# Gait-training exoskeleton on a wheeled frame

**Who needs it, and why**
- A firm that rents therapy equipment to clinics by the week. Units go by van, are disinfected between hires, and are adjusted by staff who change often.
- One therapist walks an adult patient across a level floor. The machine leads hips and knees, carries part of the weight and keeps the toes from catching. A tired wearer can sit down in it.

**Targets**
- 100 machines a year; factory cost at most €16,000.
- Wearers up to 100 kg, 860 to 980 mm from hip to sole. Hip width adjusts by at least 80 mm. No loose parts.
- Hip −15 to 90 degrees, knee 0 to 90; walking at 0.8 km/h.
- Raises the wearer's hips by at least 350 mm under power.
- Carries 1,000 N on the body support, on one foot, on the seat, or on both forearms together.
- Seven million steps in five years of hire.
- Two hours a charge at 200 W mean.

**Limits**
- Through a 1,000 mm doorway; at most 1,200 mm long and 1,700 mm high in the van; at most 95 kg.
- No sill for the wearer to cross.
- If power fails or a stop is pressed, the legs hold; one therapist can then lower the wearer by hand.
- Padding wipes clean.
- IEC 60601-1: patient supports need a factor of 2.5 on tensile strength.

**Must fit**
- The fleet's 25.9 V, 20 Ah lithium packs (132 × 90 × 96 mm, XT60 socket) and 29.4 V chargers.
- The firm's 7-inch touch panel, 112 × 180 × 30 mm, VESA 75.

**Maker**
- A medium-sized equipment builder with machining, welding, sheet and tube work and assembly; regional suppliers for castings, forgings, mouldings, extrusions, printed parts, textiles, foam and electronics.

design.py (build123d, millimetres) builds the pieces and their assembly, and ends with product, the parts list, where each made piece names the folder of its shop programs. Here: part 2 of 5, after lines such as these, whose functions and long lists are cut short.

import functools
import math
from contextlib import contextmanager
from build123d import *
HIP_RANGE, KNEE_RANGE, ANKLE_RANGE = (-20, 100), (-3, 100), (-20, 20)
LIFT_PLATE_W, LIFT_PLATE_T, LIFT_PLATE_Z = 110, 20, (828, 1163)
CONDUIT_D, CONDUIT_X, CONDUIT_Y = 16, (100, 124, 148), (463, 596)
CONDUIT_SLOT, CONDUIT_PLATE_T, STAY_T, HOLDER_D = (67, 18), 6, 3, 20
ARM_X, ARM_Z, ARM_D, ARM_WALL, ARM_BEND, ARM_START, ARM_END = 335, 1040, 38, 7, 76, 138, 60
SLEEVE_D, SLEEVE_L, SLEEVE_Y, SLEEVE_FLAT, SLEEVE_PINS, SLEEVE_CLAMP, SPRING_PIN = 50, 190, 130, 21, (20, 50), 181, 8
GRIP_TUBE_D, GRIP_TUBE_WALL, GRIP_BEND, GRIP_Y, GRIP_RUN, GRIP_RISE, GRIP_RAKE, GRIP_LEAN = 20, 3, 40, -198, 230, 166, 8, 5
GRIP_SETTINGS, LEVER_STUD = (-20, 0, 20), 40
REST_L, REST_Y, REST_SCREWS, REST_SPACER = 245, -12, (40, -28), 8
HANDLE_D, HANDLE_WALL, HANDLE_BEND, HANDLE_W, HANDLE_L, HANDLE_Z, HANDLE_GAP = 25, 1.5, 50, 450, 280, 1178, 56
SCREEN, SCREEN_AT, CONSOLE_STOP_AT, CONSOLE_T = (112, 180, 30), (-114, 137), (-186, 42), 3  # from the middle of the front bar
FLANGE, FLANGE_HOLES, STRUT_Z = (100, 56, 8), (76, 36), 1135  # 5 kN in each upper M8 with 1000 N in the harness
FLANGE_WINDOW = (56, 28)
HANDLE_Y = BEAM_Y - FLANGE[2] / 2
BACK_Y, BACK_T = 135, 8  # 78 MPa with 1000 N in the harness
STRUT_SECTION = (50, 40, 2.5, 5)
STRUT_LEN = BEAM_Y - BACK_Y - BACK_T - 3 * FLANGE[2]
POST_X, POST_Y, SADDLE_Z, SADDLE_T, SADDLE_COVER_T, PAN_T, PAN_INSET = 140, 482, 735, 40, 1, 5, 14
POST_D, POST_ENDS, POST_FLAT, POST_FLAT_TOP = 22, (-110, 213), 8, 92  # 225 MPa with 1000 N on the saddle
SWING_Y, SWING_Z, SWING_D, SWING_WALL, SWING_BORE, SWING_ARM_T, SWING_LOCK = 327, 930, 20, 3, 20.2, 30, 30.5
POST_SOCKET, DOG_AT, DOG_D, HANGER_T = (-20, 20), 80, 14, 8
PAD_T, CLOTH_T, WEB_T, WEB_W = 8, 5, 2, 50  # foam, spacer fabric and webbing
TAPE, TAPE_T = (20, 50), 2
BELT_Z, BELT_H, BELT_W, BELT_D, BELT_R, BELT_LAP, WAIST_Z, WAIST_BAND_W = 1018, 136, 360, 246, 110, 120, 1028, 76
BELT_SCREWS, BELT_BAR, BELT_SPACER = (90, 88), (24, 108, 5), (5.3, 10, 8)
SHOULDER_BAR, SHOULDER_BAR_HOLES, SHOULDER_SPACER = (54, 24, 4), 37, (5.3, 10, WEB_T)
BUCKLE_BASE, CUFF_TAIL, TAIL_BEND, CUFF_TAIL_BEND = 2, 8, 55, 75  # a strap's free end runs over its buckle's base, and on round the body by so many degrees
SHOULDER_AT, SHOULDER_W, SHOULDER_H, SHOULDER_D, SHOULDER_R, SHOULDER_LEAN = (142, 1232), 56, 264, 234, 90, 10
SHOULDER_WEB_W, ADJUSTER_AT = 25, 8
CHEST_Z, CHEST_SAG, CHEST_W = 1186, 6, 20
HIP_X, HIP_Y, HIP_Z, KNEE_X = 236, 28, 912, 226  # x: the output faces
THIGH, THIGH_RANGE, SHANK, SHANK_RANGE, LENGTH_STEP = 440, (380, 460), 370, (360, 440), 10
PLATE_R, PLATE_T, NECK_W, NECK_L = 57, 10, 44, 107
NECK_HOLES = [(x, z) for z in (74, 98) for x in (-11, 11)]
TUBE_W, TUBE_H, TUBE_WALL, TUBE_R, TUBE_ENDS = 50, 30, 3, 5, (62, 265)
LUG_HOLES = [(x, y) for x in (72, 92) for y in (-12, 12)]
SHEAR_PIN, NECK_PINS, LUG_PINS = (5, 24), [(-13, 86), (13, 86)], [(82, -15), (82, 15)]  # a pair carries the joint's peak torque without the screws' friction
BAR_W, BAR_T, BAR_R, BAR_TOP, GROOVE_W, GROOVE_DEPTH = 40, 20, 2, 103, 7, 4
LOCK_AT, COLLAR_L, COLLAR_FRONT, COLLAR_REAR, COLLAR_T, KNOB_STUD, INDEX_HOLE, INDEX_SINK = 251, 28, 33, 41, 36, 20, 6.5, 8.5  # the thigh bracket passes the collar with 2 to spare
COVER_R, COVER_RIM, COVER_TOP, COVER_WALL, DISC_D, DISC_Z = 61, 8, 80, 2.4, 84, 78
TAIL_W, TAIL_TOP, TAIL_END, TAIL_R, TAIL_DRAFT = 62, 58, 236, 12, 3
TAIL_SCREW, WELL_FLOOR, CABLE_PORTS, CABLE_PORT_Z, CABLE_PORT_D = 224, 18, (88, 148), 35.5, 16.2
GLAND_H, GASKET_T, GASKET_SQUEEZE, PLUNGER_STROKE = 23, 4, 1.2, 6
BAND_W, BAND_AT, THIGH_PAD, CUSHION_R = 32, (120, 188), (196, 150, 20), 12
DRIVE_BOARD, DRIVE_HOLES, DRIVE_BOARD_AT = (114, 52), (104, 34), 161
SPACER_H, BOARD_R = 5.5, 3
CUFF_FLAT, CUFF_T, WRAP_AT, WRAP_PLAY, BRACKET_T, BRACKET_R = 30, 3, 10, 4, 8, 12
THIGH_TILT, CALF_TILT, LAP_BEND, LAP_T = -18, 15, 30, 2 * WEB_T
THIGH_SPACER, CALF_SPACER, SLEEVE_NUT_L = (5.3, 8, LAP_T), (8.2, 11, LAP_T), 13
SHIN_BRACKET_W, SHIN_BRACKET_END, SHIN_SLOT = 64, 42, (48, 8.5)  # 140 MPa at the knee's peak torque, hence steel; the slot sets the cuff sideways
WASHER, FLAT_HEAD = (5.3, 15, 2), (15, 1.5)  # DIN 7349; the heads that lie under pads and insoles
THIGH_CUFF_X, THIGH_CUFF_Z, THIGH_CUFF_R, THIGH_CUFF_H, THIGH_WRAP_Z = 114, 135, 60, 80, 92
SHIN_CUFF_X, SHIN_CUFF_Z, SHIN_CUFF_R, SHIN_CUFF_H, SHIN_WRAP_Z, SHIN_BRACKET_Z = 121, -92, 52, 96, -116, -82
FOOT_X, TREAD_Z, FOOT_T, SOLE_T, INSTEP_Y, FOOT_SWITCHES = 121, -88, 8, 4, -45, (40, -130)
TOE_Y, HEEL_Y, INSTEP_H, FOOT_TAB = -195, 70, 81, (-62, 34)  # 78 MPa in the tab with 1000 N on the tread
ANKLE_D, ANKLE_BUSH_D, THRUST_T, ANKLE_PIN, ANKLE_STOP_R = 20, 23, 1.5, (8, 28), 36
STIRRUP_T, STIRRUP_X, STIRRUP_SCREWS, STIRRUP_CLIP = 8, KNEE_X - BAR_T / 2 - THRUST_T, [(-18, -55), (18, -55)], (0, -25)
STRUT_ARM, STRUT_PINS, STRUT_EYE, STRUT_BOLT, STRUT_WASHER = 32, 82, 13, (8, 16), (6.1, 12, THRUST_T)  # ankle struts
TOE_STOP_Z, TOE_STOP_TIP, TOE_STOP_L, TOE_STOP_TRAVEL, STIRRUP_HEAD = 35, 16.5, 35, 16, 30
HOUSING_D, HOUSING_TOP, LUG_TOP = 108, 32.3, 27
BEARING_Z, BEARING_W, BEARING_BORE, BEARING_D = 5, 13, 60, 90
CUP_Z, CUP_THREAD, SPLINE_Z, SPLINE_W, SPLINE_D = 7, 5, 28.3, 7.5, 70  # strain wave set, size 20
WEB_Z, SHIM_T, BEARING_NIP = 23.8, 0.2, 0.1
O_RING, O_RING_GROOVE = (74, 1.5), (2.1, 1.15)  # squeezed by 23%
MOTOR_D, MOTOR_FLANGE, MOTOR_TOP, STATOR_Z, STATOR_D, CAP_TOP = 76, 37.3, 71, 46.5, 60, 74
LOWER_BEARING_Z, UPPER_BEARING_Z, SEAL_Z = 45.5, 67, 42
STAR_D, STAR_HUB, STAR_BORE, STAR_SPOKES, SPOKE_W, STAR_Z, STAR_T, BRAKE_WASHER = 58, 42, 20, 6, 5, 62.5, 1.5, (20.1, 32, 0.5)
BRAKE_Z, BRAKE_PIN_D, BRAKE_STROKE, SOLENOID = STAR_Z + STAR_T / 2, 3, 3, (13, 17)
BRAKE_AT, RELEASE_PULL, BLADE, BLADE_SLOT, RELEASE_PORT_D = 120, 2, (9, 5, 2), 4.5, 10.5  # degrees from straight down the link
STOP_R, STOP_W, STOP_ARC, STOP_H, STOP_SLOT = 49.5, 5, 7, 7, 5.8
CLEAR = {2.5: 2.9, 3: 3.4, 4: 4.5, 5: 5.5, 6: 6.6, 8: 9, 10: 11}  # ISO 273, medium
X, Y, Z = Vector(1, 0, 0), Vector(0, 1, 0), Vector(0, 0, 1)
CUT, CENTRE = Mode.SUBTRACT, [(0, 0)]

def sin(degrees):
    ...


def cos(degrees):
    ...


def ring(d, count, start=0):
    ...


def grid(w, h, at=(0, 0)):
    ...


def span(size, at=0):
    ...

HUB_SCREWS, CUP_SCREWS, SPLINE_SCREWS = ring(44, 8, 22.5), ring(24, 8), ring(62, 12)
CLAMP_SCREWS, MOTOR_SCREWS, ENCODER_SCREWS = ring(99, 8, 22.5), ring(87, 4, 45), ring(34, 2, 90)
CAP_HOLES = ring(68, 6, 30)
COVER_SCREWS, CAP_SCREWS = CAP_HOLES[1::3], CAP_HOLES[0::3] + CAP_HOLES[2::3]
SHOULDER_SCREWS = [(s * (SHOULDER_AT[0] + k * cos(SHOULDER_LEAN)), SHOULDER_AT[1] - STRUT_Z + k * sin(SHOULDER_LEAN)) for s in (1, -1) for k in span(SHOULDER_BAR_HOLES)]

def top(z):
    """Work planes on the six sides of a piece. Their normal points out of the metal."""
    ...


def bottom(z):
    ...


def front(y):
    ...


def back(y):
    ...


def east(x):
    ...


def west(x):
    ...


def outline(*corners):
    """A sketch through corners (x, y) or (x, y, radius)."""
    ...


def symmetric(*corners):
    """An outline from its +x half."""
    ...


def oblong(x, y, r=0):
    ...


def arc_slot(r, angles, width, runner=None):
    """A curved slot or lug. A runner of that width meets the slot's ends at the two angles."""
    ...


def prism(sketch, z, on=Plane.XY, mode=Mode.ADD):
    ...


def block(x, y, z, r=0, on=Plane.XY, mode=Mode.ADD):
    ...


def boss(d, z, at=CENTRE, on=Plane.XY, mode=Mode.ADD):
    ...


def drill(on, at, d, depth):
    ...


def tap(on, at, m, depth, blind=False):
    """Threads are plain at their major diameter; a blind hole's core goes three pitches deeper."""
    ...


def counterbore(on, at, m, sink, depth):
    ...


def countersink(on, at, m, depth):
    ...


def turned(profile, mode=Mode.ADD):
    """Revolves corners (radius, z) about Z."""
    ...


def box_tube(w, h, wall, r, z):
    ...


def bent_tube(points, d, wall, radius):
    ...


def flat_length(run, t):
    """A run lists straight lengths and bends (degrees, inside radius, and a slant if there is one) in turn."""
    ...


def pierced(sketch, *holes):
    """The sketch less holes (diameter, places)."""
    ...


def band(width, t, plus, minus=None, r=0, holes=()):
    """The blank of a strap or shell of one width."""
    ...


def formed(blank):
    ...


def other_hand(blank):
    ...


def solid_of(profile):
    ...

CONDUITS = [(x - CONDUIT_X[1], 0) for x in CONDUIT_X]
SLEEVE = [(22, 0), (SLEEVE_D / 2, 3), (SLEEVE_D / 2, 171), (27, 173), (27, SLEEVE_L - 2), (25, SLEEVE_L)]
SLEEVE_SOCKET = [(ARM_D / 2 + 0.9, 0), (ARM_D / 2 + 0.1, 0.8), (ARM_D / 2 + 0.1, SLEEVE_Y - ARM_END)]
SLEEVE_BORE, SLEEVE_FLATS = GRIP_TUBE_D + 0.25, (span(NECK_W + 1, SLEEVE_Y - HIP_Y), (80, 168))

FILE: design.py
def make_arm_sleeve():
    with BuildPart() as sleeve:
        turned([*SLEEVE, (SLEEVE_BORE / 2, SLEEVE_L), (SLEEVE_BORE / 2, SLEEVE_SOCKET[-1][1]), *SLEEVE_SOCKET[::-1]])
        block((SLEEVE_FLAT, 30), span(60), SLEEVE_FLATS[0], mode=CUT)
        block((-30, -SLEEVE_FLAT), span(60), SLEEVE_FLATS[1], mode=CUT)
        tap(east(SLEEVE_FLAT), grid(0, 22, (0, SLEEVE_Y - HIP_Y)), 8, SLEEVE_FLAT)
        tap(west(-SLEEVE_FLAT), [(0, SLEEVE_Y - y) for y in REST_SCREWS], 5, SLEEVE_FLAT)
        tap(east(27), [(0, SLEEVE_CLAMP)], 6, 27)
        drill(east(SLEEVE_D / 2), [(0, z) for z in SLEEVE_PINS], SPRING_PIN, SLEEVE_D)
    return sleeve.part


def make_hip_bracket():
    reach, low, high = ARM_X - HIP_X, COVER_R + 3, ARM_Z - SLEEVE_FLAT - HIP_Z
    with BuildPart() as bracket:
        prism(outline((0, -NECK_W / 2, 2), (reach + 17, -NECK_W / 2, 10), (reach + 17, NECK_W / 2, 10), (0, NECK_W / 2, 2)), (low, high))
        block((24, reach - 16), span(NECK_W - 14), (low, high - 12), 8, mode=CUT)
        tap(west(0), NECK_HOLES, 6, 12, blind=True)
        drill(west(0), NECK_PINS, SHEAR_PIN[0], 16)
        counterbore(bottom(low), grid(0, 22, (reach, 0)), 8, high - low - 20, high - low)
    return bracket.part


GRIP_PATH = [(0, 0, -GRIP_RUN), (0, 0, 0), (GRIP_RISE * cos(GRIP_RAKE), 0, GRIP_RISE * sin(GRIP_RAKE))]


def grip_tube(side):
    """The lever's stud passes through one of the holes below and bears on the far wall, so the grip can neither turn nor slide."""
    down = Vector(-cos(GRIP_LEAN), side * sin(GRIP_LEAN), 0)
    with BuildPart() as tube:
        bent_tube(GRIP_PATH, GRIP_TUBE_D, GRIP_TUBE_WALL, GRIP_BEND)
        drill(Plane(down * GRIP_TUBE_D / 2, Z, down), [(GRIP_Y - SLEEVE_Y + SLEEVE_CLAMP + z, 0) for z in GRIP_SETTINGS], 6.3, GRIP_TUBE_D / 2)
    return tube.part


def make_left_grip_tube():
    return grip_tube(1)


def make_right_grip_tube():
    return grip_tube(-1)


def make_rest_spacer():
    with BuildPart() as spacer:
        block(span(26), span(86), (0, REST_SPACER), 5)
        drill(top(REST_SPACER), grid(0, REST_SCREWS[0] - REST_SCREWS[1]), CLEAR[5], REST_SPACER)
    return spacer.part


def trough(t, r, rim, *holes):
    """A forearm trough, whose sides rise toward the elbow."""
    run = [12, (78, r), 50 + rim]
    edge, end = flat_length(run, t), REST_L / 2 + rim
    flat = symmetric((edge - 38, -end, 10), (edge - 12, end - 70, 80), (edge, end - 40, 30), (edge, end, 16))
    return pierced(flat, *holes), t, run, run


def blank_forearm_trough():
    return trough(2, 22, 0, (CLEAR[5], [(0, y - REST_Y) for y in REST_SCREWS]))


def blank_forearm_pad():
    return trough(PAD_T, 22 - TAPE_T - PAD_T, 3)


def make_forearm_trough():
    return formed(blank_forearm_trough())


def make_forearm_pad():
    return formed(blank_forearm_pad())


HANDLE_PATH = [(HANDLE_GAP / 2, 0, 0), (HANDLE_W / 2, 0, 0), (HANDLE_W / 2, HANDLE_L, 0), (-HANDLE_W / 2, HANDLE_L, 0), (-HANDLE_W / 2, 0, 0), (-HANDLE_GAP / 2, 0, 0)]


def make_push_handle():
    with BuildPart() as handle:
        bent_tube(HANDLE_PATH, HANDLE_D, HANDLE_WALL, HANDLE_BEND)
    return handle.part


def make_console_plate():  # it lies in the handle's front corner beside the mast, and leaves 40 mm for fingers inside the bars
    outer, inner = -HANDLE_W / 2 - 3, -LIFT_PLATE_W / 2 - 11
    with BuildPart() as plate:
        prism(outline((inner, -3, 3), (inner, 186, 10), (-162, 186, 10), (-162, 110, 20), (outer, 76, 4), (outer, -3, HANDLE_BEND + 3)), (0, CONSOLE_T))
        drill(top(CONSOLE_T), grid(75, 75, SCREEN_AT), CLEAR[4], CONSOLE_T)  # VESA 75
        drill(top(CONSOLE_T), [SCREEN_AT], 56, CONSOLE_T)
        drill(top(CONSOLE_T), [CONSOLE_STOP_AT], 22.5, CONSOLE_T)
    return plate.part


def make_conduit_stay():  # it holds the arch's rear foot off the handle
    bar = HANDLE_Y - CONDUIT_Y[1] - 3
    with BuildPart() as stay:
        prism(symmetric((14, bar, 2), (10, -15, 8), (39, -15, 12), (39, 15, 12)), (0, STAY_T))
        drill(top(STAY_T), CONDUITS, HOLDER_D, STAY_T)
    return stay.part


def make_handle_flange():
    """The handle's ends lie in its two forks, and are welded above and below."""
    edge, stem, (low, high) = FLANGE[0] / 2, HANDLE_GAP / 2 - 1, span(HANDLE_D + 0.2, HANDLE_Z - STRUT_Z)
    with BuildPart() as flange:
        prism(symmetric((edge, -FLANGE[1] / 2, 4), (edge, low, 2), (stem, low, 1), (stem, high, 1), (edge, high, 2), (edge, high + 12, 8)), (0, FLANGE[2]))
        block(span(FLANGE_WINDOW[0]), span(FLANGE_WINDOW[1]), (0, FLANGE[2]), 6, mode=CUT)
        drill(top(FLANGE[2]), grid(*FLANGE_HOLES), CLEAR[8], FLANGE[2])
    return flange.part


def make_strut_flange():
    with BuildPart() as flange:
        block(span(FLANGE[0]), span(FLANGE[1]), (0, FLANGE[2]), 4)
        drill(top(FLANGE[2]), grid(*FLANGE_HOLES), CLEAR[8], FLANGE[2])
        drill(top(FLANGE[2]), CENTRE, 28, FLANGE[2])
    return flange.part


def make_back_strut():
    with BuildPart() as strut:
        box_tube(*STRUT_SECTION, (0, STRUT_LEN))
    return strut.part


def make_back_plate():
    with BuildPart() as plate:
        prism(symmetric((75, -182, 20), (75, -20, 40), (178, 55, 20), (170, 133, 25)), (0, BACK_T))
        for x in (-68, 0, 68):
            block(span(56, x), (54, 110), (0, BACK_T), 10, mode=CUT)
        block(span(50), (-160, -90), (0, BACK_T), 10, mode=CUT)
        countersink(top(BACK_T), grid(*FLANGE_HOLES), 8, BACK_T)
        drill(top(BACK_T), grid(*BELT_SCREWS, (0, WAIST_Z - STRUT_Z)) + SHOULDER_SCREWS, CLEAR[5], BACK_T)
    return plate.part


def make_back_pad():
    with BuildPart() as pad:
        prism(symmetric((66, -46, 15), (98, 60, 40), (94, 130, 25)), (0, 15))
    return pad.part


def make_lumbar_pad():  # it keeps the belt's bars off the wearer's back
    with BuildPart() as pad:
        block(span(130), span(120), (0, PAD_T), 15)
    return pad.part


# Saddle

SWING_SHAFT = (-SWING_ARM_T / 2 - HANGER_T, POST_X + SWING_ARM_T / 2 + 12)
SWING_STOP_X, POST_PIN_Z = POST_X + SWING_ARM_T / 2 + 4.25, sum(POST_SOCKET) / 2
SPIGOT_R, SPIGOT_Z = POST_D / 2 - 0.05, SWING_Z + POST_SOCKET[0] - SADDLE_Z
SADDLE_POST = [(POST_D / 2 - 1, POST_ENDS[0]), (POST_D / 2, POST_ENDS[0] + 1), (POST_D / 2, SPIGOT_Z - 1), (SPIGOT_R, SPIGOT_Z), (SPIGOT_R, POST_ENDS[1] - 1), (SPIGOT_R - 1, POST_ENDS[1])]
SADDLE_DOG = [(DOG_D / 2 - 0.6, 0), (DOG_D / 2 - 0.1, 0.5), (DOG_D / 2 - 0.1, HANGER_T + 11), (DOG_D / 2 - 3, HANGER_T + 15)]
SADDLE_SCREWS = [(0, z) for z in (-90, -20, 50)]


def make_saddle_hanger():  # welded under the back strut
    high = STRUT_Z - STRUT_SECTION[1] / 2 - SWING_Z
    with BuildPart() as hanger:
        prism(symmetric((18, -19, 17), (26, high)), (0, HANGER_T))
        drill(top(HANGER_T), CENTRE, SWING_D + 0.2, HANGER_T)
        drill(top(HANGER_T), [(0, DOG_AT)], DOG_D, HANGER_T)
    return hanger.part


def make_saddle_shaft():
    with BuildPart() as shaft:
        boss(SWING_D, SWING_SHAFT, on=Plane.YZ)
        boss(SWING_D - 2 * SWING_WALL, SWING_SHAFT, on=Plane.YZ, mode=CUT)
        drill(bottom(-SWING_D / 2), [(POST_X, 0)], INDEX_HOLE, SWING_D / 2)  # parked
        drill(front(-SWING_D / 2), CENTRE, INDEX_HOLE, SWING_D / 2)  # in use
        tap(top(SWING_D / 2), [(SWING_STOP_X, 0)], 5, SWING_D / 2)
    return shaft.part


def make_saddle_dog():  # 3.2 kN with 1000 N on the saddle
    with BuildPart() as dog:
        turned(solid_of(SADDLE_DOG))
    return dog.part


def make_saddle_arm():  # x to the rear and y up, as parked
    reach, (low, high), tail = POST_Y - SWING_Y, POST_SOCKET, -DOG_AT - 14
    with BuildPart() as arm:
        prism(outline((tail, -12, 11), (-12, low, 7), (-12, -SWING_LOCK, 2), (12, -SWING_LOCK, 2), (12, low, 7), (reach + 18, low, 3), (reach + 18, high, 3),
                      (-12, high, 30), (tail, 12, 11)), span(SWING_ARM_T))
        block((22, reach - 24), (low + 6, high - 6), span(SWING_ARM_T), 7, mode=CUT)
        drill(top(SWING_ARM_T / 2), CENTRE, SWING_BORE, SWING_ARM_T)
        drill(top(SWING_ARM_T / 2), [(-DOG_AT, 0)], DOG_D, SWING_ARM_T)
        chamfer(arm.faces().filter_by(Axis.Z).edges(), 0.4)
        drill(front(low), [(reach, 0)], POST_D, high - low)
        drill(top(SWING_ARM_T / 2), [(reach, POST_PIN_Z)], SPRING_PIN, SWING_ARM_T)
        tap(front(-SWING_LOCK), CENTRE, 12, SWING_LOCK)  # M12 x 1.5 for the index plunger
    return arm.part


def make_saddle_post():
    with BuildPart() as post:
        turned(solid_of(SADDLE_POST))
        block(span(POST_D), (-POST_D, -POST_FLAT), (POST_ENDS[0], POST_FLAT_TOP), mode=CUT)
        tap(front(-POST_FLAT), SADDLE_SCREWS, 6, POST_D)
        drill(east(POST_D / 2), [(0, SWING_Z + POST_PIN_Z - SADDLE_Z)], SPRING_PIN, POST_D)
    return post.part


def saddle_outline(inset=0):
    return symmetric((26 - inset, inset - 150, 22 - inset), (44 - inset, inset / 2 - 58, 60), (84 - inset, inset / 2 - 32, 35 - inset), (100 - inset, 92 - inset, 62 - inset))


def make_saddle_pan():  # the cushion overhangs its edge all round
    with BuildPart() as pan:
        prism(saddle_outline(PAN_INSET), (0, PAN_T))
        countersink(top(PAN_T), SADDLE_SCREWS, 6, PAN_T)
    return pan.part


def saddle_body(inset):
    with BuildSketch() as plan:
        add(saddle_outline())
        if inset:
            offset(amount=-inset)
    with BuildPart() as cushion:
        prism(plan.sketch, (0, SADDLE_T - inset))
        fillet(cushion.edges().group_by(Axis.Z)[-1], CUSHION_R + SADDLE_COVER_T - inset)
    return cushion.part


def make_saddle_cushion():
    return saddle_body(SADDLE_COVER_T)


def make_saddle_cover():  # one seamless piece of waterproof, polyurethane-coated stretch cloth
    with BuildPart() as cover:
        add(saddle_body(0))
        add(saddle_body(SADDLE_COVER_T), mode=CUT)
    return cover.part


def make_saddle_patch():
    with BuildPart() as patch:
        block(span(56), span(56), (0, CLOTH_T), 10)
    return patch.part


# Harness

def blank_waist_belt():
    """The padding. Its ends overlap, so that the strap can draw it from 1110 round down to 750."""
    across, along, corner = BELT_W / 2 - BELT_R, BELT_D - 2 * BELT_R, (90, BELT_R - CLOTH_T)
    outer, inner = ([across, corner, along - under, corner, across + BELT_LAP / 2] for under in (0, CLOTH_T + 0.2))
    (low, high), left, right = span(BELT_H), flat_length(outer, CLOTH_T), -flat_length(inner, CLOTH_T)
    flat = outline((left, low, 8), (left, high - 52, 8), (left - BELT_LAP, high, 30), (right + BELT_LAP, high, 30), (right, high - 52, 8), (right, low, 8))
    return pierced(flat, (BELT_SPACER[1], grid(*BELT_SCREWS, (0, WAIST_Z - BELT_Z)))), CLOTH_T, outer, inner


def blank_waist_band():
    run = [BELT_W / 2 - BELT_R, (90, BELT_R), BELT_D - 2 * BELT_R, (90, BELT_R), 36]
    end = flat_length(run, WEB_T)
    return symmetric((end - 34, -WAIST_BAND_W / 2), (end, -WEB_W / 2, 4), (end, WEB_W / 2, 4), (end - 34, WAIST_BAND_W / 2)), WEB_T, run, run


def buckle_length(strap):
    return 0.4 * strap + 24


def girth(width, across, r, along, buckle_at=0):
    """One unpierced length of webbing. It passes behind the bars on the back plate; one end is sewn to the buckle, and the other is drawn through it."""
    corner = (90, r)
    return band(width, WEB_T, [across, corner, along, corner, across - buckle_at + buckle_length(width) / 2],
                [across, corner, along + WEB_T + BUCKLE_BASE, corner, 2 * across, (TAIL_BEND, r), 6], 3)


def blank_waist_strap():
    return girth(WEB_W, BELT_W / 2 - BELT_R, BELT_R + WEB_T, BELT_D - 2 * BELT_R)


def blank_shoulder_webbing():
    return girth(SHOULDER_WEB_W, SHOULDER_H / 2 - SHOULDER_R, SHOULDER_R, SHOULDER_D + SHOULDER_BAR[2] - 2 * SHOULDER_R, ADJUSTER_AT)


def blank_shoulder_strap():
    """The padding: it covers the bar, passes over the shoulder, and tapers to its end under the arm."""
    high, corner, edge = SHOULDER_H / 2 - SHOULDER_R, (90, SHOULDER_R - CLOTH_T), SHOULDER_W / 2
    run = [high, corner, SHOULDER_D - 2 * SHOULDER_R, corner, 2 * high, corner, 44]
    end = flat_length(run, CLOTH_T)
    return outline((-high, -edge, 10), (end - 42, -edge), (end, -15, 6), (end, 15, 6), (end - 42, edge), (-high, edge, 10)), CLOTH_T, run, [high]


def make_belt_bar():
    with BuildPart() as bar:
        block(span(BELT_BAR[0]), span(BELT_BAR[1]), (0, BELT_BAR[2]), 8)
        countersink(top(BELT_BAR[2]), grid(0, BELT_SCREWS[1]), 5, BELT_BAR[2])
    return bar.part


def make_shoulder_bar():
    with BuildPart() as bar:
        block(span(SHOULDER_BAR[0]), span(SHOULDER_BAR[1]), (0, SHOULDER_BAR[2]), 8)
        countersink(top(SHOULDER_BAR[2]), grid(SHOULDER_BAR_HOLES, 0), 5, SHOULDER_BAR[2])
    return bar.part


def make_waist_band():
    return formed(blank_waist_band())


def make_shoulder_webbing():
    return formed(blank_shoulder_webbing())


def make_waist_belt():
    return formed(blank_waist_belt())


def make_waist_strap():
    return formed(blank_waist_strap())


def make_shoulder_strap():
    return formed(blank_shoulder_strap())


def make_belt_flap():
    with BuildPart() as flap:
        block(span(92), span(146), (0, CLOTH_T), 42)
    return flap.part


def make_chest_strap():
    with BuildPart() as strap:
        block((12, 165), span(CHEST_W), (0, WEB_T), 2)
    return strap.part


def make_strap_tail():
    with BuildPart() as tail:
        block(span(15), (-104, 0), (0, WEB_T), 2)
    return tail.part

# Joint drive, the same at hips and knees

def make_joint_housing():
    with BuildPart() as housing:
        with BuildSketch(top(TUBE_H / 2)) as plan:
            Circle(HOUSING_D / 2)
            add(oblong((0, 100), span(44), 6))
            fillet(plan.vertices().filter_by(lambda v: 45 < v.X < 52), 10)
        extrude(amount=LUG_TOP - TUBE_H / 2)
        seat, face, shoulder, spline = BEARING_D / 2, BEARING_Z + BEARING_NIP, BEARING_Z + BEARING_W, SPLINE_D / 2
        boss(HOUSING_D, (face, HOUSING_TOP))
        turned(solid_of([(seat + 0.4, face), (seat, face + 0.4), (seat, shoulder), (41, shoulder), (41, WEB_Z), (26.5, WEB_Z), (26.5, SPLINE_Z),
                         (spline, SPLINE_Z), (spline, HOUSING_TOP - 0.4), (spline + 0.4, HOUSING_TOP)]), CUT)
        revolve(Plane.XZ * oblong(span(O_RING_GROOVE[0], sum(O_RING) / 2), (HOUSING_TOP - O_RING_GROOVE[1], HOUSING_TOP)), Axis.Z, mode=CUT)
        tap(top(SPLINE_Z), SPLINE_SCREWS, 3, SPLINE_Z - WEB_Z)
        tap(top(HOUSING_TOP), MOTOR_SCREWS, 4, 6.5, blind=True)
        tap(bottom(face), CLAMP_SCREWS, 4, 9.5, blind=True)
        drill(top(HOUSING_TOP), [(0, 50)], 3.4, HOUSING_TOP - face)  # the output encoder's lead
        drill(top(LUG_TOP), LUG_HOLES, CLEAR[6], LUG_TOP - TUBE_H / 2)
        drill(top(LUG_TOP), LUG_PINS, SHEAR_PIN[0], LUG_TOP - TUBE_H / 2)
    return housing.part


HUB_R, HUB_FACE, HUB_FLOOR, HUB_TOP = BEARING_BORE / 2 + 0.01, CUP_Z - SHIM_T, CUP_Z - 0.8, WEB_Z - 0.3  # the seat is m5
HUB_PILOT = [(15.5, -4), (15.99, -3.5), (15.99, 0), (33.6, 0), (34, 0.4)]
HUB_GROOVE, RETAINER_T = (58.4, BEARING_Z + BEARING_W - 0.7, 1.5), 0.8  # the thread's relief
HUB_SEAT = [(34, BEARING_Z), (HUB_R, BEARING_Z), (HUB_R, HUB_GROOVE[1] + 0.3), (BEARING_BORE / 2, HUB_GROOVE[1] + 1), (BEARING_BORE / 2, HUB_TOP - 0.5), (BEARING_BORE / 2 - 0.5, HUB_TOP)]
HUB_NUT_D, HUB_NUT_T, HUB_NUT_HOLES = 72, 5, ring(66, 6)
HUB_NUT_RIM = [(HUB_NUT_D / 2 - 0.4, 0), (HUB_NUT_D / 2, 0.4), (HUB_NUT_D / 2, HUB_NUT_T)]
HUB_NUT_BORE = [(BEARING_BORE / 2 + 0.3, 0), (BEARING_BORE / 2, 0.3), (BEARING_BORE / 2, HUB_NUT_T)]


def make_output_hub():
    d, z, w = HUB_GROOVE
    with BuildPart() as hub:
        turned(solid_of([*HUB_PILOT, *HUB_SEAT, (26.5, HUB_TOP), (26.5, HUB_FLOOR), (16, HUB_FLOOR), (16, HUB_FACE), (7.99, HUB_FACE), (7.99, CUP_Z + 2.6), (7.6, CUP_Z + 3)]))
        turned([(d / 2, z), (31, z), (31, z + w), (d / 2, z + w)], CUT)
        tap(top(CUP_Z), CUP_SCREWS, CUP_THREAD, CUP_Z + 4)
        tap(top(CUP_Z), HUB_SCREWS, 5, CUP_Z)
    return hub.part


def make_bearing_nut():
    """M60 x 1. At 120 N m it clamps the inner ring on the hub's shoulder with 12 kN, which keeps it seated up to 190 N m of tilt; 1000 N on the foot give 126."""
    with BuildPart() as nut:
        turned([*HUB_NUT_RIM, *HUB_NUT_BORE[::-1]])
        drill(top(HUB_NUT_T), HUB_NUT_HOLES, 2.6, HUB_NUT_T)  # for a pin socket
    return nut.part


def make_bearing_clamp_ring():
    with BuildPart() as clamp:
        boss(HOUSING_D, (0, 4))
        drill(top(4), CENTRE, 80, 4)
        block(span(14), (30, 60), (0, 4), mode=CUT)  # the encoder's head
        countersink(bottom(0), CLAMP_SCREWS, 4, 4)
        prism(arc_slot(STOP_R, span(2 * STOP_ARC), STOP_W), (-STOP_H, 0))  # the stop lug
    return clamp.part


def make_cup_clamp_ring():
    with BuildPart() as clamp:
        boss(35, (0, 2.5))
        drill(top(2.5), CENTRE, 13, 2.5)
        drill(top(2.5), CUP_SCREWS, CLEAR[CUP_THREAD], 2.5)
    return clamp.part


MOTOR_FLANGE_SIDE = [(47.6, HOUSING_TOP), (48, HOUSING_TOP + 0.4), (48, MOTOR_FLANGE)]
MOTOR_BODY = [(MOTOR_D / 2, MOTOR_FLANGE), (MOTOR_D / 2, MOTOR_TOP - 0.4), (MOTOR_D / 2 - 0.4, MOTOR_TOP)]
MOTOR_PILOT = [(SPLINE_D / 2 + 0.4, HOUSING_TOP), (SPLINE_D / 2 + 0.01, HOUSING_TOP + 0.4), (SPLINE_D / 2 + 0.01, 39.2), (11.5, 39.2), (11.5, 41)]
MOTOR_SEATS, MOTOR_FLOOR, LEAD_NOTCH = (21.02, 18), 41, (9, 14)  # the bearing is bonded in


def brake_port(side, r):
    """Square to the brake pin of that side's drives, so far from the joint's axis."""
    out = Vector(cos(BRAKE_AT), side * sin(BRAKE_AT), 0)
    return Plane(out * r + Z * BRAKE_Z, Z.cross(out), out)


def motor_housing_blank():
    stator, nose, seat, seal = STATOR_D / 2 + 0.025, LOWER_BEARING_Z + 5, MOTOR_SEATS[0] / 2, MOTOR_SEATS[1] / 2
    with BuildPart() as housing:
        turned([*MOTOR_FLANGE_SIDE, *MOTOR_BODY, (stator + 0.4, MOTOR_TOP), (stator, MOTOR_TOP - 0.4), (stator, STATOR_Z), (29.2, STATOR_Z), (29.2, MOTOR_FLOOR), (14, MOTOR_FLOOR), (14, nose),
                (seat + 0.4, nose), (seat, nose - 0.4), (seat, LOWER_BEARING_Z), (seal, LOWER_BEARING_Z), (seal, SEAL_Z), (7, SEAL_Z), (7, MOTOR_FLOOR), *MOTOR_PILOT[::-1]])
    return housing.part


def make_motor_housing():
    with BuildPart() as housing:
        add(motor_housing_blank())
        block((25, 40), span(LEAD_NOTCH[0]), (MOTOR_TOP - LEAD_NOTCH[1], MOTOR_TOP), mode=CUT)  # the motor's leads
        drill(top(MOTOR_FLANGE), MOTOR_SCREWS, CLEAR[4], 5)
        tap(top(MOTOR_TOP), CAP_HOLES, 3, 6.5, blind=True)
        for side in (1, -1):
            tap(brake_port(side, MOTOR_D / 2), CENTRE, 8, 10)  # M8 x 1 for the brake's solenoid, on a left or a right leg
    return housing.part


MOTOR_CAP = [(12.6, UPPER_BEARING_Z), (13, UPPER_BEARING_Z + 0.4), (13, MOTOR_TOP - 1.4), (29.7, MOTOR_TOP - 1.4), (30.01, MOTOR_TOP - 1.1), (30.01, MOTOR_TOP), (MOTOR_D / 2, MOTOR_TOP), (MOTOR_D / 2, CAP_TOP)]
MOTOR_CAP_BORE = [(8.4, UPPER_BEARING_Z), (8, UPPER_BEARING_Z + 0.4), (8, UPPER_BEARING_Z + 5.7)]


def make_motor_cap():
    with BuildPart() as cap:
        turned([*MOTOR_CAP, (6.25, CAP_TOP), (6.25, MOTOR_CAP_BORE[-1][1]), *MOTOR_CAP_BORE[::-1]])
        countersink(top(CAP_TOP), CAP_SCREWS, 3, 3)
        drill(top(CAP_TOP), COVER_SCREWS, CLEAR[3], 3)
        tap(top(CAP_TOP), ENCODER_SCREWS, 3, 7)
    return cap.part


SHAFT_LOW = [(4, SPLINE_Z + 0.3), (4.495, SPLINE_Z + 0.8), (4.495, 40.5), (5.6, 40.5), (6.003, 41.2), (6.003, 50.5), (7.2, 50.5), (7.2, 51.5), (16, 51.5), (16.485, 52), (16.485, 58.5), (18, 58.5)]
STAR_SEAT, STAR_GROOVE = STAR_BORE / 2 - 0.03, (19, STAR_Z + STAR_T + BRAKE_WASHER[2] - 0.2, 1)
SHAFT_HIGH = [(18, 59.4), (STAR_SEAT, 59.4), (STAR_SEAT, UPPER_BEARING_Z - 1), (STAR_SEAT - 0.3, UPPER_BEARING_Z - 0.7), (5, UPPER_BEARING_Z - 0.7), (5, UPPER_BEARING_Z),
              (4.002, UPPER_BEARING_Z), (4.002, UPPER_BEARING_Z + 5.2), (3.7, UPPER_BEARING_Z + 5.5)]  # both journals are k5
BRAKE_SPRING = (21, 31, STAR_Z - BRAKE_WASHER[2] - SHAFT_HIGH[0][1])
KEY, KEY_Z, KEY_SEAT = (3, 3, 8), 34.5, 2.7  # DIN 6885
MAGNET_SEAT = (5.1, 2)


def make_rotor_shaft():
    d, z, w = STAR_GROOVE
    with BuildPart() as shaft:
        turned(solid_of([*SHAFT_LOW, *SHAFT_HIGH]))
        turned([(d / 2, z), (11, z), (11, z + w), (d / 2, z + w)], CUT)
        block(span(KEY[0]), span(KEY[2], KEY_Z), (0, KEY[1]), KEY[0] / 2, back(KEY_SEAT), CUT)
        tap(bottom(SHAFT_LOW[0][1]), CENTRE, 3, 6, blind=True)
        drill(top(SHAFT_HIGH[-1][1]), CENTRE, *MAGNET_SEAT)
    return shaft.part


def make_brake_star():
    with BuildPart() as star:
        with BuildSketch() as plan:
            Circle(STAR_HUB / 2)
            with PolarLocations(STAR_D / 4, STAR_SPOKES, 180 / STAR_SPOKES):
                RectangleRounded(STAR_D / 2, SPOKE_W, 1.5)
            fillet(plan.vertices().filter_by(lambda v: abs(math.hypot(v.X, v.Y) - STAR_HUB / 2) < 0.01 and abs(v.Y) > 1), 2)
            Circle(STAR_BORE / 2 + 0.1, mode=CUT)
        extrude(amount=STAR_T)
    return star.part


def joint_plate(swing):
    """The output plate. Its slot runs between two angles, counted from straight down toward the rear, and ends the joint's travel."""
    slot = arc_slot(STOP_R, (swing[0] - 90 - STOP_ARC, swing[1] - 90 + STOP_ARC), STOP_SLOT, STOP_W)
    with BuildPart() as plate:
        with BuildSketch(front(PLATE_T / 2)) as side:
            Circle(PLATE_R)
            add(oblong(span(NECK_W), (0, NECK_L), 6))
            fillet(side.vertices().filter_by(lambda v: 45 < v.Y < 56), 20)
            add(slot, mode=CUT)
        extrude(amount=PLATE_T)
        drill(front(-PLATE_T / 2), CENTRE, 32, PLATE_T)
        drill(front(-PLATE_T / 2), HUB_SCREWS, CLEAR[5], PLATE_T)
        drill(front(-PLATE_T / 2), NECK_HOLES, CLEAR[6], PLATE_T)
        drill(front(-PLATE_T / 2), NECK_PINS, SHEAR_PIN[0], PLATE_T)
    return plate.part


def make_hip_plate():
    return joint_plate((-HIP_RANGE[1], -HIP_RANGE[0]))


def make_knee_plate():
    return joint_plate(KNEE_RANGE)


@functools.cache
def cover_skin(wall):
    """The barrel with its tail, the disc's recess and the tail screw's well; with a wall, the room inside them."""
    half, r, seat = TAIL_W / 2 - wall, COVER_R - wall, WELL_FLOOR if not wall else TUBE_H / 2
    with BuildPart() as tail:
        side = [(TAIL_END - wall, half, 16 - wall), (58 - wall / 3, half, 60 + wall), (18, 54 - 1.2 * wall)]
        extrude(top(COVER_RIM) * outline(*side, *[(c[0], -c[1], *c[2:]) for c in side[::-1]]), TAIL_TOP - COVER_RIM - wall, taper=TAIL_DRAFT)
        fillet(tail.edges().group_by(Axis.Z)[-1].filter_by(lambda e: e.center().X > 22), TAIL_R - wall)
    with BuildPart() as skin:
        turned([(0, COVER_RIM), (r, COVER_RIM), (r - 0.6, 42, 300), (r - 3.5, COVER_TOP - wall, 6 - wall), (0, COVER_TOP - wall)])
        add(tail.part)
        boss(DISC_D + 1 + 2 * wall, (DISC_Z - wall, COVER_TOP), mode=CUT)
        with Locations((TAIL_SCREW, 0, (seat + TAIL_TOP + 1) / 2)):
            Cone(3.3 + 0.7 * wall, 4 + 0.7 * wall, TAIL_TOP + 1 - seat, mode=CUT)
    return skin.part


def notch(width, high, r):
    """An opening in a moulding's rim, with 4 degrees of draft."""
    return symmetric((width / 2 + (high + 1) * sin(4), -1), (width / 2, high, r))


def cable_port(side, x):
    """The outside of the tail's rear wall where a cable passes it; the plane's x points up the wall."""
    y = TAIL_W / 2 - (CABLE_PORT_Z - COVER_RIM) * math.tan(math.radians(TAIL_DRAFT))
    return Plane((x, side * y, CABLE_PORT_Z), (0, -side * sin(TAIL_DRAFT), cos(TAIL_DRAFT)), (0, side * cos(TAIL_DRAFT), sin(TAIL_DRAFT)))


def cover_moulding():
    with BuildPart() as cover:
        add(cover_skin(0))
        add(cover_skin(COVER_WALL), mode=CUT)
        boss(8, (CAP_TOP, DISC_Z - COVER_WALL), COVER_SCREWS)
        drill(top(DISC_Z), COVER_SCREWS, CLEAR[3], DISC_Z - CAP_TOP)
        drill(top(WELL_FLOOR), [(TAIL_SCREW, 0)], 4, 5)
        drill(top(DISC_Z), CENTRE, 46, COVER_WALL)  # room for the motor encoder and its lead
        block((0, 41), span(8), (CAP_TOP, DISC_Z), 3, mode=CUT)
        prism(notch(TUBE_W + 1, TUBE_H / 2, 1), (TAIL_END - 20, TAIL_END + 1), Plane.YZ, CUT)
    return cover.part


def joint_cover(side):
    with BuildPart() as cover:
        add(cover_moulding())
        for x in CABLE_PORTS:
            boss(CABLE_PORT_D, span(8), on=cable_port(side, x), mode=CUT)
        drill(brake_port(side, COVER_R), CENTRE, RELEASE_PORT_D, 8)
    return cover.part


def make_left_joint_cover():
    return joint_cover(1)


def make_right_joint_cover():
    return joint_cover(-1)


def make_cover_gasket():  # closed-cell foam that shuts the cover's back round housing and tube
    with BuildPart() as gasket:
        rim = cover_skin(COVER_WALL - GASKET_SQUEEZE).faces().sort_by(Axis.Z)[0]
        extrude(rim, GASKET_T, dir=Z)
        boss(HOUSING_D, (0, TUBE_H), mode=CUT)
        block((TUBE_ENDS[0], TAIL_END), span(TUBE_W), (0, TUBE_H), mode=CUT)
        block((TAIL_END - 10, TAIL_END), span(TAIL_W), (0, TUBE_H), mode=CUT)  # the lowest end drains
    return gasket.part


def make_cover_disc():
    with BuildPart() as disc:
        boss(DISC_D, (0, 1))
        drill(top(1), COVER_SCREWS, CLEAR[3], 1)
    return disc.part


def make_drive_board():
    with BuildPart() as board:
        block(span(DRIVE_BOARD[0]), span(DRIVE_BOARD[1]), (0, 1.6), BOARD_R)
        drill(top(1.6), grid(*DRIVE_HOLES), 3.2, 1.6)
    return board.part


# Telescopic links

def make_link_tube():
    face = top(TUBE_H / 2)
    with BuildPart() as tube:
        block(span(TUBE_W), span(TUBE_H), TUBE_ENDS, TUBE_R, Plane.YZ)
        block(span(TUBE_W - 2 * TUBE_WALL), span(TUBE_H - 2 * TUBE_WALL), TUBE_ENDS, TUBE_R - TUBE_WALL, Plane.YZ, CUT)
        drill(face, LUG_HOLES, CLEAR[6], TUBE_H)
        tap(face, grid(*DRIVE_HOLES, (DRIVE_BOARD_AT, 0)), 3, TUBE_WALL)
        tap(face, [(TAIL_SCREW, 0)], 3, TUBE_WALL)
        drill(face, LUG_PINS, SHEAR_PIN[0], TUBE_H)
        drill(front(-TUBE_W / 2), [(LOCK_AT, 0)], 12.5, TUBE_W)
    return tube.part


def make_link_plug():
    high = TUBE_H - 2 * TUBE_WALL - 0.25
    with BuildPart() as plug:
        block(span(TUBE_W - 2 * TUBE_WALL - 0.4), span(high), (TUBE_ENDS[0], BAR_TOP - 2), 3, Plane.YZ)
        chamfer(plug.faces().filter_by(Axis.X).edges(), 0.4)
        tap(top(high / 2), LUG_HOLES, 6, high)
        drill(top(high / 2), LUG_PINS, SHEAR_PIN[0], high)
    return plug.part


def make_slide_liner():
    with BuildPart() as liner:
        block(span(TUBE_W - 2 * TUBE_WALL - 0.4), span(TUBE_H - 2 * TUBE_WALL - 0.4), (TUBE_ENDS[1] - 100, TUBE_ENDS[1]), 2.5, Plane.YZ)
        chamfer(liner.faces().sort_by(Axis.X)[0].edges(), 0.6)
        block(span(TUBE_W), span(TUBE_H), (TUBE_ENDS[1], TUBE_ENDS[1] + 2), TUBE_R, Plane.YZ)
        block(span(BAR_W + 0.4), span(BAR_T + 0.4), (0, 300), BAR_R, Plane.YZ, CUT)
        drill(front(-TUBE_W / 2), [(LOCK_AT, 0)], 12.3, TUBE_W)
        drill(top(TUBE_H / 2), [(TAIL_SCREW, 0), *grid(*DRIVE_HOLES, (DRIVE_BOARD_AT, 0))[2:]], 5, TUBE_H / 2)  # room for the screws' tips
    return liner.part


def make_lock_collar():
    with BuildPart() as collar:
        block((-COLLAR_FRONT, COLLAR_REAR), span(COLLAR_T), span(COLLAR_L), 10, front(0))
        block(span(TUBE_W + 0.3), span(TUBE_H + 0.3), span(COLLAR_L), TUBE_R, front(0), CUT)
        chamfer(collar.faces().filter_by(Axis.Y).edges(), 0.4)
        tap(east(COLLAR_REAR), CENTRE, 12, 20)  # M12 x 1.5 for the index plunger
        tap(west(-COLLAR_FRONT), CENTRE, 6, 10)
    return collar.part


def stop_groove(lengths):
    return lengths[0] - LOCK_AT - 3, lengths[1] - LOCK_AT + 3


def length_settings(lengths):
    """Index holes in the bar's rear edge, and the clamping knob's groove in its front edge, whose ends stop the bar."""
    stations = [(0, length - LOCK_AT) for length in range(lengths[0], lengths[1] + 1, LENGTH_STEP)]
    with Locations(east(BAR_W / 2)):
        with Locations(*stations):
            CounterSinkHole(INDEX_HOLE / 2, INDEX_SINK / 2, 7, 90)
    block(span(GROOVE_W), stop_groove(lengths), (-GROOVE_DEPTH, 0), GROOVE_W / 2, west(-BAR_W / 2), CUT)


def make_thigh_bar():
    with BuildPart() as bar:
        block(span(BAR_W), span(BAR_T), (COVER_R + 3, THIGH_RANGE[0] - BAR_TOP), BAR_R)
        length_settings(THIGH_RANGE)
        tap(front(-BAR_T / 2), NECK_HOLES, 6, BAR_T)
        drill(front(-BAR_T / 2), NECK_PINS, SHEAR_PIN[0], BAR_T)
    return bar.part


def make_shank_bar():
    with BuildPart() as bar:
        block(span(BAR_W), span(BAR_T), (-BAR_W / 2, SHANK_RANGE[0] - BAR_TOP), BAR_R)
        block(span(BAR_W + 2), (-BAR_W / 2 + 1, 400), span(BAR_T), BAR_W / 2, front(0), Mode.INTERSECT)
        length_settings(SHANK_RANGE)
        drill(front(-BAR_T / 2), CENTRE, ANKLE_BUSH_D, BAR_T)
        drill(front(-BAR_T / 2), [(0, ANKLE_STOP_R)], ANKLE_PIN[0], BAR_T)
        tap(front(-BAR_T / 2), grid(20, 0, (0, STRUT_PINS)), 5, BAR_T)
    return bar.part


def blank_thigh_band():
    """Hook and loop tape; its ends overlap under the thigh pad, which comes off with the two bands."""
    r = TAIL_R - 2
    half, side = TAIL_W / 2 - r, TAIL_TOP + TUBE_H / 2 - 2 * r
    return band(BAND_W, WEB_T, *[[half, (90, r), side + over, (90, r), 2 * half] for over in (0, WEB_T + 0.1)])


def make_thigh_band():
    return formed(blank_thigh_band())


def make_thigh_pad():
    with BuildPart() as pad:
        block(span(THIGH_PAD[0]), span(THIGH_PAD[1]), (0, THIGH_PAD[2]), 66)
        fillet(pad.edges().group_by(Axis.Z)[-1], CUSHION_R)
    return pad.part


def make_joint_pad():
    with BuildPart() as pad:
        boss(2 * PLATE_R - 2, (0, 4))
        drill(top(4), CENTRE, 56, 4)
    return pad.part


# Cuffs

def cuff_run(r):
    return [CUFF_FLAT / 2, (90, r), CUFF_FLAT - 8]


def half_wrap(width, r):
    """The padding: two halves, which slide over the shell as the straps draw them in."""
    return band(width, CLOTH_T, [CUFF_FLAT / 2 - WRAP_AT, (90, r + CUFF_T), CUFF_FLAT], [WRAP_AT - 1], 6)


def tail_radius(r):
    return r + (CUFF_FLAT - buckle_length(WEB_W)) / 2


def strap_runs(r, side, pulled):
    """A cuff has two straps. One is sewn to the buckle; the other is pulled through it, and its tail lies over the first."""
    reach, start = WRAP_AT + buckle_length(WEB_W) / 2, [CUFF_FLAT / 2 - WRAP_AT, (90, r)]
    if pulled:
        return [*start, side + WEB_T + BUCKLE_BASE], [reach, (CUFF_TAIL_BEND, tail_radius(r)), CUFF_TAIL]
    return [*start, side], [WRAP_AT + CUFF_FLAT / 2]


def cuff_strap(r, tilt, spacer, screws, pulled):
    """The two straps wind on round the shell and cross behind it, where they lap by 110 and are box-stitched into one loop.
    Both layers lie between shell and bracket, and hang on the spacers of the cuff's screws; these are given from the height of the straps at the limb's sides."""
    skew, layer, half = (tilt if pulled else -tilt), WEB_T * pulled, CUFF_FLAT / 2
    corner, near, far = r + CUFF_T + layer, half + CLOTH_T - layer, half + CLOTH_T * pulled
    run, tail = strap_runs(r + CUFF_T + CLOTH_T, half + WRAP_PLAY + half / cos(tilt), pulled)
    run.append((90, corner, skew))
    middle, rise = flat_length(run, WEB_T) + near / cos(tilt), ((half + near) / cos(tilt) + flat_length(run[-1:], WEB_T)) * abs(sin(tilt))
    run += [(near + far) / cos(tilt), (LAP_BEND, corner, skew), 6]
    start, end, lean = -flat_length(tail, WEB_T), flat_length(run, WEB_T), WEB_W / 2 * sin(skew) / cos(skew)
    holes = [(Pos(middle, 0) * Rot(0, 0, skew) * Pos(x, (rise - z) * math.copysign(1, skew))).position for x, z in screws]
    return pierced(outline((start, -WEB_W / 2, 3), (end + lean, -WEB_W / 2, 3), (end - lean, WEB_W / 2, 3), (start, WEB_W / 2, 3)), (spacer[1], holes)), WEB_T, run, tail


def cuff_depth(r):
    return CUFF_FLAT / 2 + r + CUFF_T


THIGH_CUFF_SCREWS, SHIN_CUFF_SCREWS = grid(0, 22), grid(16, 0, (0, SHIN_BRACKET_Z - SHIN_CUFF_Z))


def blank_thigh_strap(pulled):
    return cuff_strap(THIGH_CUFF_R, THIGH_TILT, THIGH_SPACER, [(x, z + THIGH_CUFF_Z - THIGH_WRAP_Z) for x, z in THIGH_CUFF_SCREWS], pulled)


def blank_calf_strap(pulled):
    return cuff_strap(SHIN_CUFF_R, CALF_TILT, CALF_SPACER, [(x, z + SHIN_CUFF_Z - SHIN_WRAP_Z) for x, z in SHIN_CUFF_SCREWS], pulled)


def blank_left_thigh_bracket():
    """It lies on the knee plate's neck, x to the rear and y down, and steps up to the cuff."""
    rear, inward = cuff_depth(THIGH_CUFF_R) + LAP_T - BRACKET_R, KNEE_X - PLATE_T - BRACKET_T - BRACKET_R - THIGH_CUFF_X
    run, (low, high) = [rear, (90, BRACKET_R), inward + 14], span(NECK_W, -THIGH_CUFF_Z)
    end = flat_length(run, BRACKET_T)
    flat = outline((-22, -64, 6), (-22, -NECK_L, 10), (40, low, 30), (end, low, 10), (end, high, 10), (58, high, 12), (22, -64, 10))
    holes = (CLEAR[6], [(x, -z) for x, z in NECK_HOLES]), (5, [(end - 14, y - THIGH_CUFF_Z) for _, y in THIGH_CUFF_SCREWS])
    return pierced(flat, *holes), BRACKET_T, run, [22]


def blank_right_thigh_bracket():
    return other_hand(blank_left_thigh_bracket())


def blank_shin_bracket():
    run = [cuff_depth(SHIN_CUFF_R) + LAP_T - BRACKET_R, (90, BRACKET_R), KNEE_X - TUBE_H / 2 - BRACKET_T - BRACKET_R - SHIN_CUFF_X + SHIN_BRACKET_END]
    flat, *form = band(SHIN_BRACKET_W, BRACKET_T, run, [22], 8, [(CLEAR[6], [(y, x + SHIN_BRACKET_Z) for x, y in LUG_HOLES])])
    with BuildSketch() as slotted:
        add(flat)
        with Locations((flat_length(run, BRACKET_T) - SHIN_BRACKET_END, 0)):
            SlotOverall(*SHIN_SLOT, mode=CUT)
    return slotted.sketch, *form


def blank_thigh_shell():
    return band(THIGH_CUFF_H, CUFF_T, cuff_run(THIGH_CUFF_R), r=10, holes=[(CLEAR[5], THIGH_CUFF_SCREWS)])


def blank_thigh_shell_pad():
    return band(THIGH_CUFF_H + 6, PAD_T, cuff_run(THIGH_CUFF_R - TAPE_T - PAD_T), r=10)


def blank_thigh_wrap():
    return half_wrap(92, THIGH_CUFF_R)


def blank_shin_shell():
    return band(SHIN_CUFF_H, CUFF_T, cuff_run(SHIN_CUFF_R), r=10, holes=[(SHIN_SLOT[1], SHIN_CUFF_SCREWS)])


def blank_shin_shell_pad():
    return band(SHIN_CUFF_H + 6, PAD_T, cuff_run(SHIN_CUFF_R - TAPE_T - PAD_T), r=10)


def blank_calf_wrap():
    return half_wrap(WEB_W, SHIN_CUFF_R)


def make_left_thigh_bracket():
    return formed(blank_left_thigh_bracket())


def make_right_thigh_bracket():
    return formed(blank_right_thigh_bracket())


def make_shin_bracket():
    return formed(blank_shin_bracket())


def make_thigh_shell():
    return formed(blank_thigh_shell())


def make_thigh_shell_pad():
    return formed(blank_thigh_shell_pad())


def make_thigh_wrap():
    return formed(blank_thigh_wrap())


def make_thigh_strap():
    return formed(blank_thigh_strap(False))


def make_thigh_pull_strap():
    return formed(blank_thigh_strap(True))


def make_calf_strap():
    return formed(blank_calf_strap(False))


def make_calf_pull_strap():
    return formed(blank_calf_strap(True))


def make_shin_shell():
    return formed(blank_shin_shell())


def make_shin_shell_pad():
    return formed(blank_shin_shell_pad())


def make_calf_wrap():
    return formed(blank_calf_wrap())


# Ankle and foot

def strut_length(angle, end):
    """Pin to pin of the rear (end = 1) or front strut, with the toes raised by angle."""
    return math.hypot(STRUT_ARM * (1 - cos(angle)), STRUT_PINS + end * STRUT_ARM * sin(angle))


STRUT_EYE_SIDE = [(6, -8), (7, -7), (7, STRUT_EYE - 2), (8, STRUT_EYE - 2), (8, STRUT_EYE)]
STRUT_SLEEVE_END = round(strut_length(ANKLE_RANGE[1], -1) - STRUT_EYE - 1.5, 1)  # it stays clear of the rod's collar when the ankle is at its stop
STRUT_SLEEVE = [(4.8, STRUT_EYE), (4.8, STRUT_SLEEVE_END - 0.4), (4.4, STRUT_SLEEVE_END)]
STRUT_BORE, STRUT_HOLE = (5.1, 39), STRUT_BOLT[0] + 0.1
STRUT_ROD = [(2.475, STRUT_EYE), (2.475, 50.5), (2, 51)]
ANKLE_L = BAR_T + 2 * THRUST_T + 0.3
ANKLE_SHAFT = [(ANKLE_D / 2 - 0.4, 0), (ANKLE_D / 2 - 0.02, 0.4), (ANKLE_D / 2 - 0.02, ANKLE_L), (18, ANKLE_L)]
ANKLE_CAP = [(18, ANKLE_L + 3), (16, ANKLE_L + 5)]


def make_strut_sleeve():
    with BuildPart() as sleeve:
        turned(solid_of([*STRUT_EYE_SIDE, *STRUT_SLEEVE]))
        drill(top(STRUT_SLEEVE_END), CENTRE, *STRUT_BORE)
        drill(east(7), CENTRE, STRUT_HOLE, 14)
    return sleeve.part


def make_strut_rod():
    with BuildPart() as rod:
        turned(solid_of([*STRUT_EYE_SIDE, *STRUT_ROD]))
        drill(east(7), CENTRE, STRUT_HOLE, 14)
    return rod.part


def make_strut_yoke():
    with BuildPart() as yoke:
        block(span(2 * STRUT_ARM + 18), span(18), (0, STIRRUP_T), 9)
        drill(top(STIRRUP_T), grid(20, 0), CLEAR[5], STIRRUP_T)
        tap(top(STIRRUP_T), grid(2 * STRUT_ARM, 0), 6, STIRRUP_T)
    return yoke.part


def make_ankle_shaft():
    with BuildPart() as shaft:
        turned(solid_of([*ANKLE_SHAFT, *ANKLE_CAP]))
        tap(bottom(0), CENTRE, 10, 15, blind=True)
        drill(top(ANKLE_CAP[-1][1]), grid(22, 0), 4.2, 2.5)  # for a pin spanner
    return shaft.part


def make_stirrup():
    face, slot = front(-STIRRUP_T / 2), arc_slot(ANKLE_STOP_R, [90 + a for a in ANKLE_RANGE], ANKLE_PIN[0] + 0.8, ANKLE_PIN[0])
    with BuildPart() as stirrup:
        prism(symmetric((31, -75, 6), (26, -22, 16), (STRUT_ARM + 9, -8, 8), (STRUT_ARM + 9, 8, 8), (STIRRUP_HEAD, 20, 10), (STIRRUP_HEAD, ANKLE_STOP_R + 11, 6)), span(STIRRUP_T), front(0))
        prism(slot, span(STIRRUP_T), front(0), CUT)  # the ankle's stop
        tap(east(STIRRUP_HEAD), [(0, TOE_STOP_Z)], 5, 18)
        drill(face, CENTRE, 10.2, STIRRUP_T)
        tap(face, grid(2 * STRUT_ARM, 0), 6, STIRRUP_T)
        tap(face, STIRRUP_SCREWS, 8, STIRRUP_T)
        tap(face, [STIRRUP_CLIP], 4, STIRRUP_T)
    return stirrup.part


INSTEP_SCREWS = grid(64, 28, (0, INSTEP_Y))
FOOT_EDGE = [(42, TOE_Y, 38), (54, -140, 120), (54, -10, 100), (44, HEEL_Y, 40)]


def blank_left_foot_plate():
    run = [STIRRUP_X - STIRRUP_T - FOOT_T - BRACKET_R - FOOT_X, (90, BRACKET_R), STIRRUP_SCREWS[0][1] + 12 - TREAD_Z - BRACKET_R]
    end = flat_length(run, FOOT_T)
    ahead, behind = FOOT_TAB
    flat = outline(*FOOT_EDGE[:2], (54, ahead, 10), (end - run[2] + 4, ahead, 6), (end, -behind, 8), (end, behind, 8), (50, behind, 3), (44, HEEL_Y, 38), *[(-x, y, r) for x, y, r in FOOT_EDGE[::-1]])
    return pierced(flat, (CLEAR[8], [(end - 12, y) for y, _ in STIRRUP_SCREWS]), (5, INSTEP_SCREWS)), FOOT_T, run, [54]


def blank_right_foot_plate():
    return other_hand(blank_left_foot_plate())


def instep_strap(pulled):
    side, end = strap_runs(35, INSTEP_H - 43, pulled)
    run = [*side, (90, 4), 24]
    return band(WEB_W, WEB_T, run, end, 3, [(CLEAR[5], grid(0, 28, (flat_length(run, WEB_T) - 10, 0)))])


def blank_heel_strap():
    return band(32, WEB_T, [10, (90, 42), 92], r=4)


def make_left_foot_plate():
    return formed(blank_left_foot_plate())


def make_right_foot_plate():
    return formed(blank_right_foot_plate())


def make_instep_strap():
    return formed(instep_strap(False))


def make_instep_pull_strap():
    return formed(instep_strap(True))


def make_heel_strap():
    return formed(blank_heel_strap())


def make_sole():
    with BuildPart() as sole:
        prism(symmetric(*FOOT_EDGE), (0, SOLE_T))
    return sole.part


def make_insole():
    with BuildPart() as insole:
        prism(symmetric(*FOOT_EDGE), span(SOLE_T))
        for s in (1, -1):
            block(span(60, s * 50), span(WEB_W + 4, INSTEP_Y), span(SOLE_T), 4, mode=CUT)
        for y in FOOT_SWITCHES:
            drill(top(SOLE_T / 2), [(0, y)], 31, SOLE_T)
            block((0, 70), span(4, y), span(SOLE_T), mode=CUT)
    return insole.part


# Bought parts

def hexagon(flats, z, mode=Mode.ADD):
    prism(outline(*ring(flats / cos(30), 6)), z, mode=mode)


def shank(m, length):
    return [(0, -length), (0.38 * m, -length), (m / 2, 0.12 * m - length)]


def make_cap_screw(m, length):
    d, key = {3: (5.5, 2.5), 4: (7, 3), 5: (8.5, 4), 6: (10, 5), 8: (13, 6), 10: (16, 8)}[m]
    with BuildPart() as screw:
        turned([*shank(m, length), (m / 2, 0), (d / 2, 0), (d / 2, 0.9 * m), (d / 2 - 0.1 * m, m), (0, m)])
        hexagon(key, (0.45 * m, m), CUT)
    return screw.part


def make_button_screw(m, length):
    d, key = {3: (5.7, 2), 4: (7.6, 2.5), 5: (9.5, 3), 6: (10.5, 4), 8: (14, 5), 10: (17.5, 6)}[m]
    with BuildPart() as screw:
        turned([*shank(m, length), (m / 2, 0), (d / 2, 0), (d / 2, 0.08 * m), (0.34 * d, 0.55 * m, 0.3 * m), (0, 0.55 * m)])
        hexagon(key, (0.22 * m, m), CUT)
    return screw.part


def make_countersunk_screw(m, length):
    with BuildPart() as screw:
        turned([*shank(m, length), (m / 2, -0.62 * m), (1.12 * m, 0), (0, 0)])
        hexagon({3: 2, 4: 2.5, 5: 3, 6: 4, 8: 5}[m], (-0.44 * m, 0), CUT)
    return screw.part


def make_flat_head_screw(m, length):
    with BuildPart() as screw:
        turned([*shank(m, length), (m / 2, 0), (FLAT_HEAD[0] / 2, 0), (FLAT_HEAD[0] / 2, FLAT_HEAD[1], 1), (0, FLAT_HEAD[1])])
        hexagon(3, (-0.5, FLAT_HEAD[1]), CUT)
    return screw.part

def make_sleeve_nut():
    with BuildPart() as nut:
        turned([(0, -0.6), (2.5, -0.6), (2.5, -SLEEVE_NUT_L), (4, -SLEEVE_NUT_L), (4, 0), (FLAT_HEAD[0] / 2, 0), (FLAT_HEAD[0] / 2, FLAT_HEAD[1], 1), (0, FLAT_HEAD[1])])
        hexagon(4, (0, FLAT_HEAD[1]), CUT)
    return nut.part


def make_set_screw(m, length):
    with BuildPart() as screw:
        turned([*shank(m, length), (m / 2, 0), (0, 0)])
        hexagon(m / 2, (-m / 2, 0), CUT)
    return screw.part


def make_tapping_screw(d, length):
    with BuildPart() as screw:
        turned([(0, -length), (0.3, -length), (d / 2, 2.3 - length), (d / 2, 0), (2.75, 0), (2.75, 2.4, 1), (0, 2.4)])
        block(span(3), span(0.7), (1.1, 3), mode=CUT)
        block(span(0.7), span(3), (1.1, 3), mode=CUT)
    return screw.part


SHOULDER_SCREWS_BY_D = {8: (6, 9, 13, 5.5), 10: (8, 13, 16, 7)}  # ISO 7379: thread, its length, head, its height
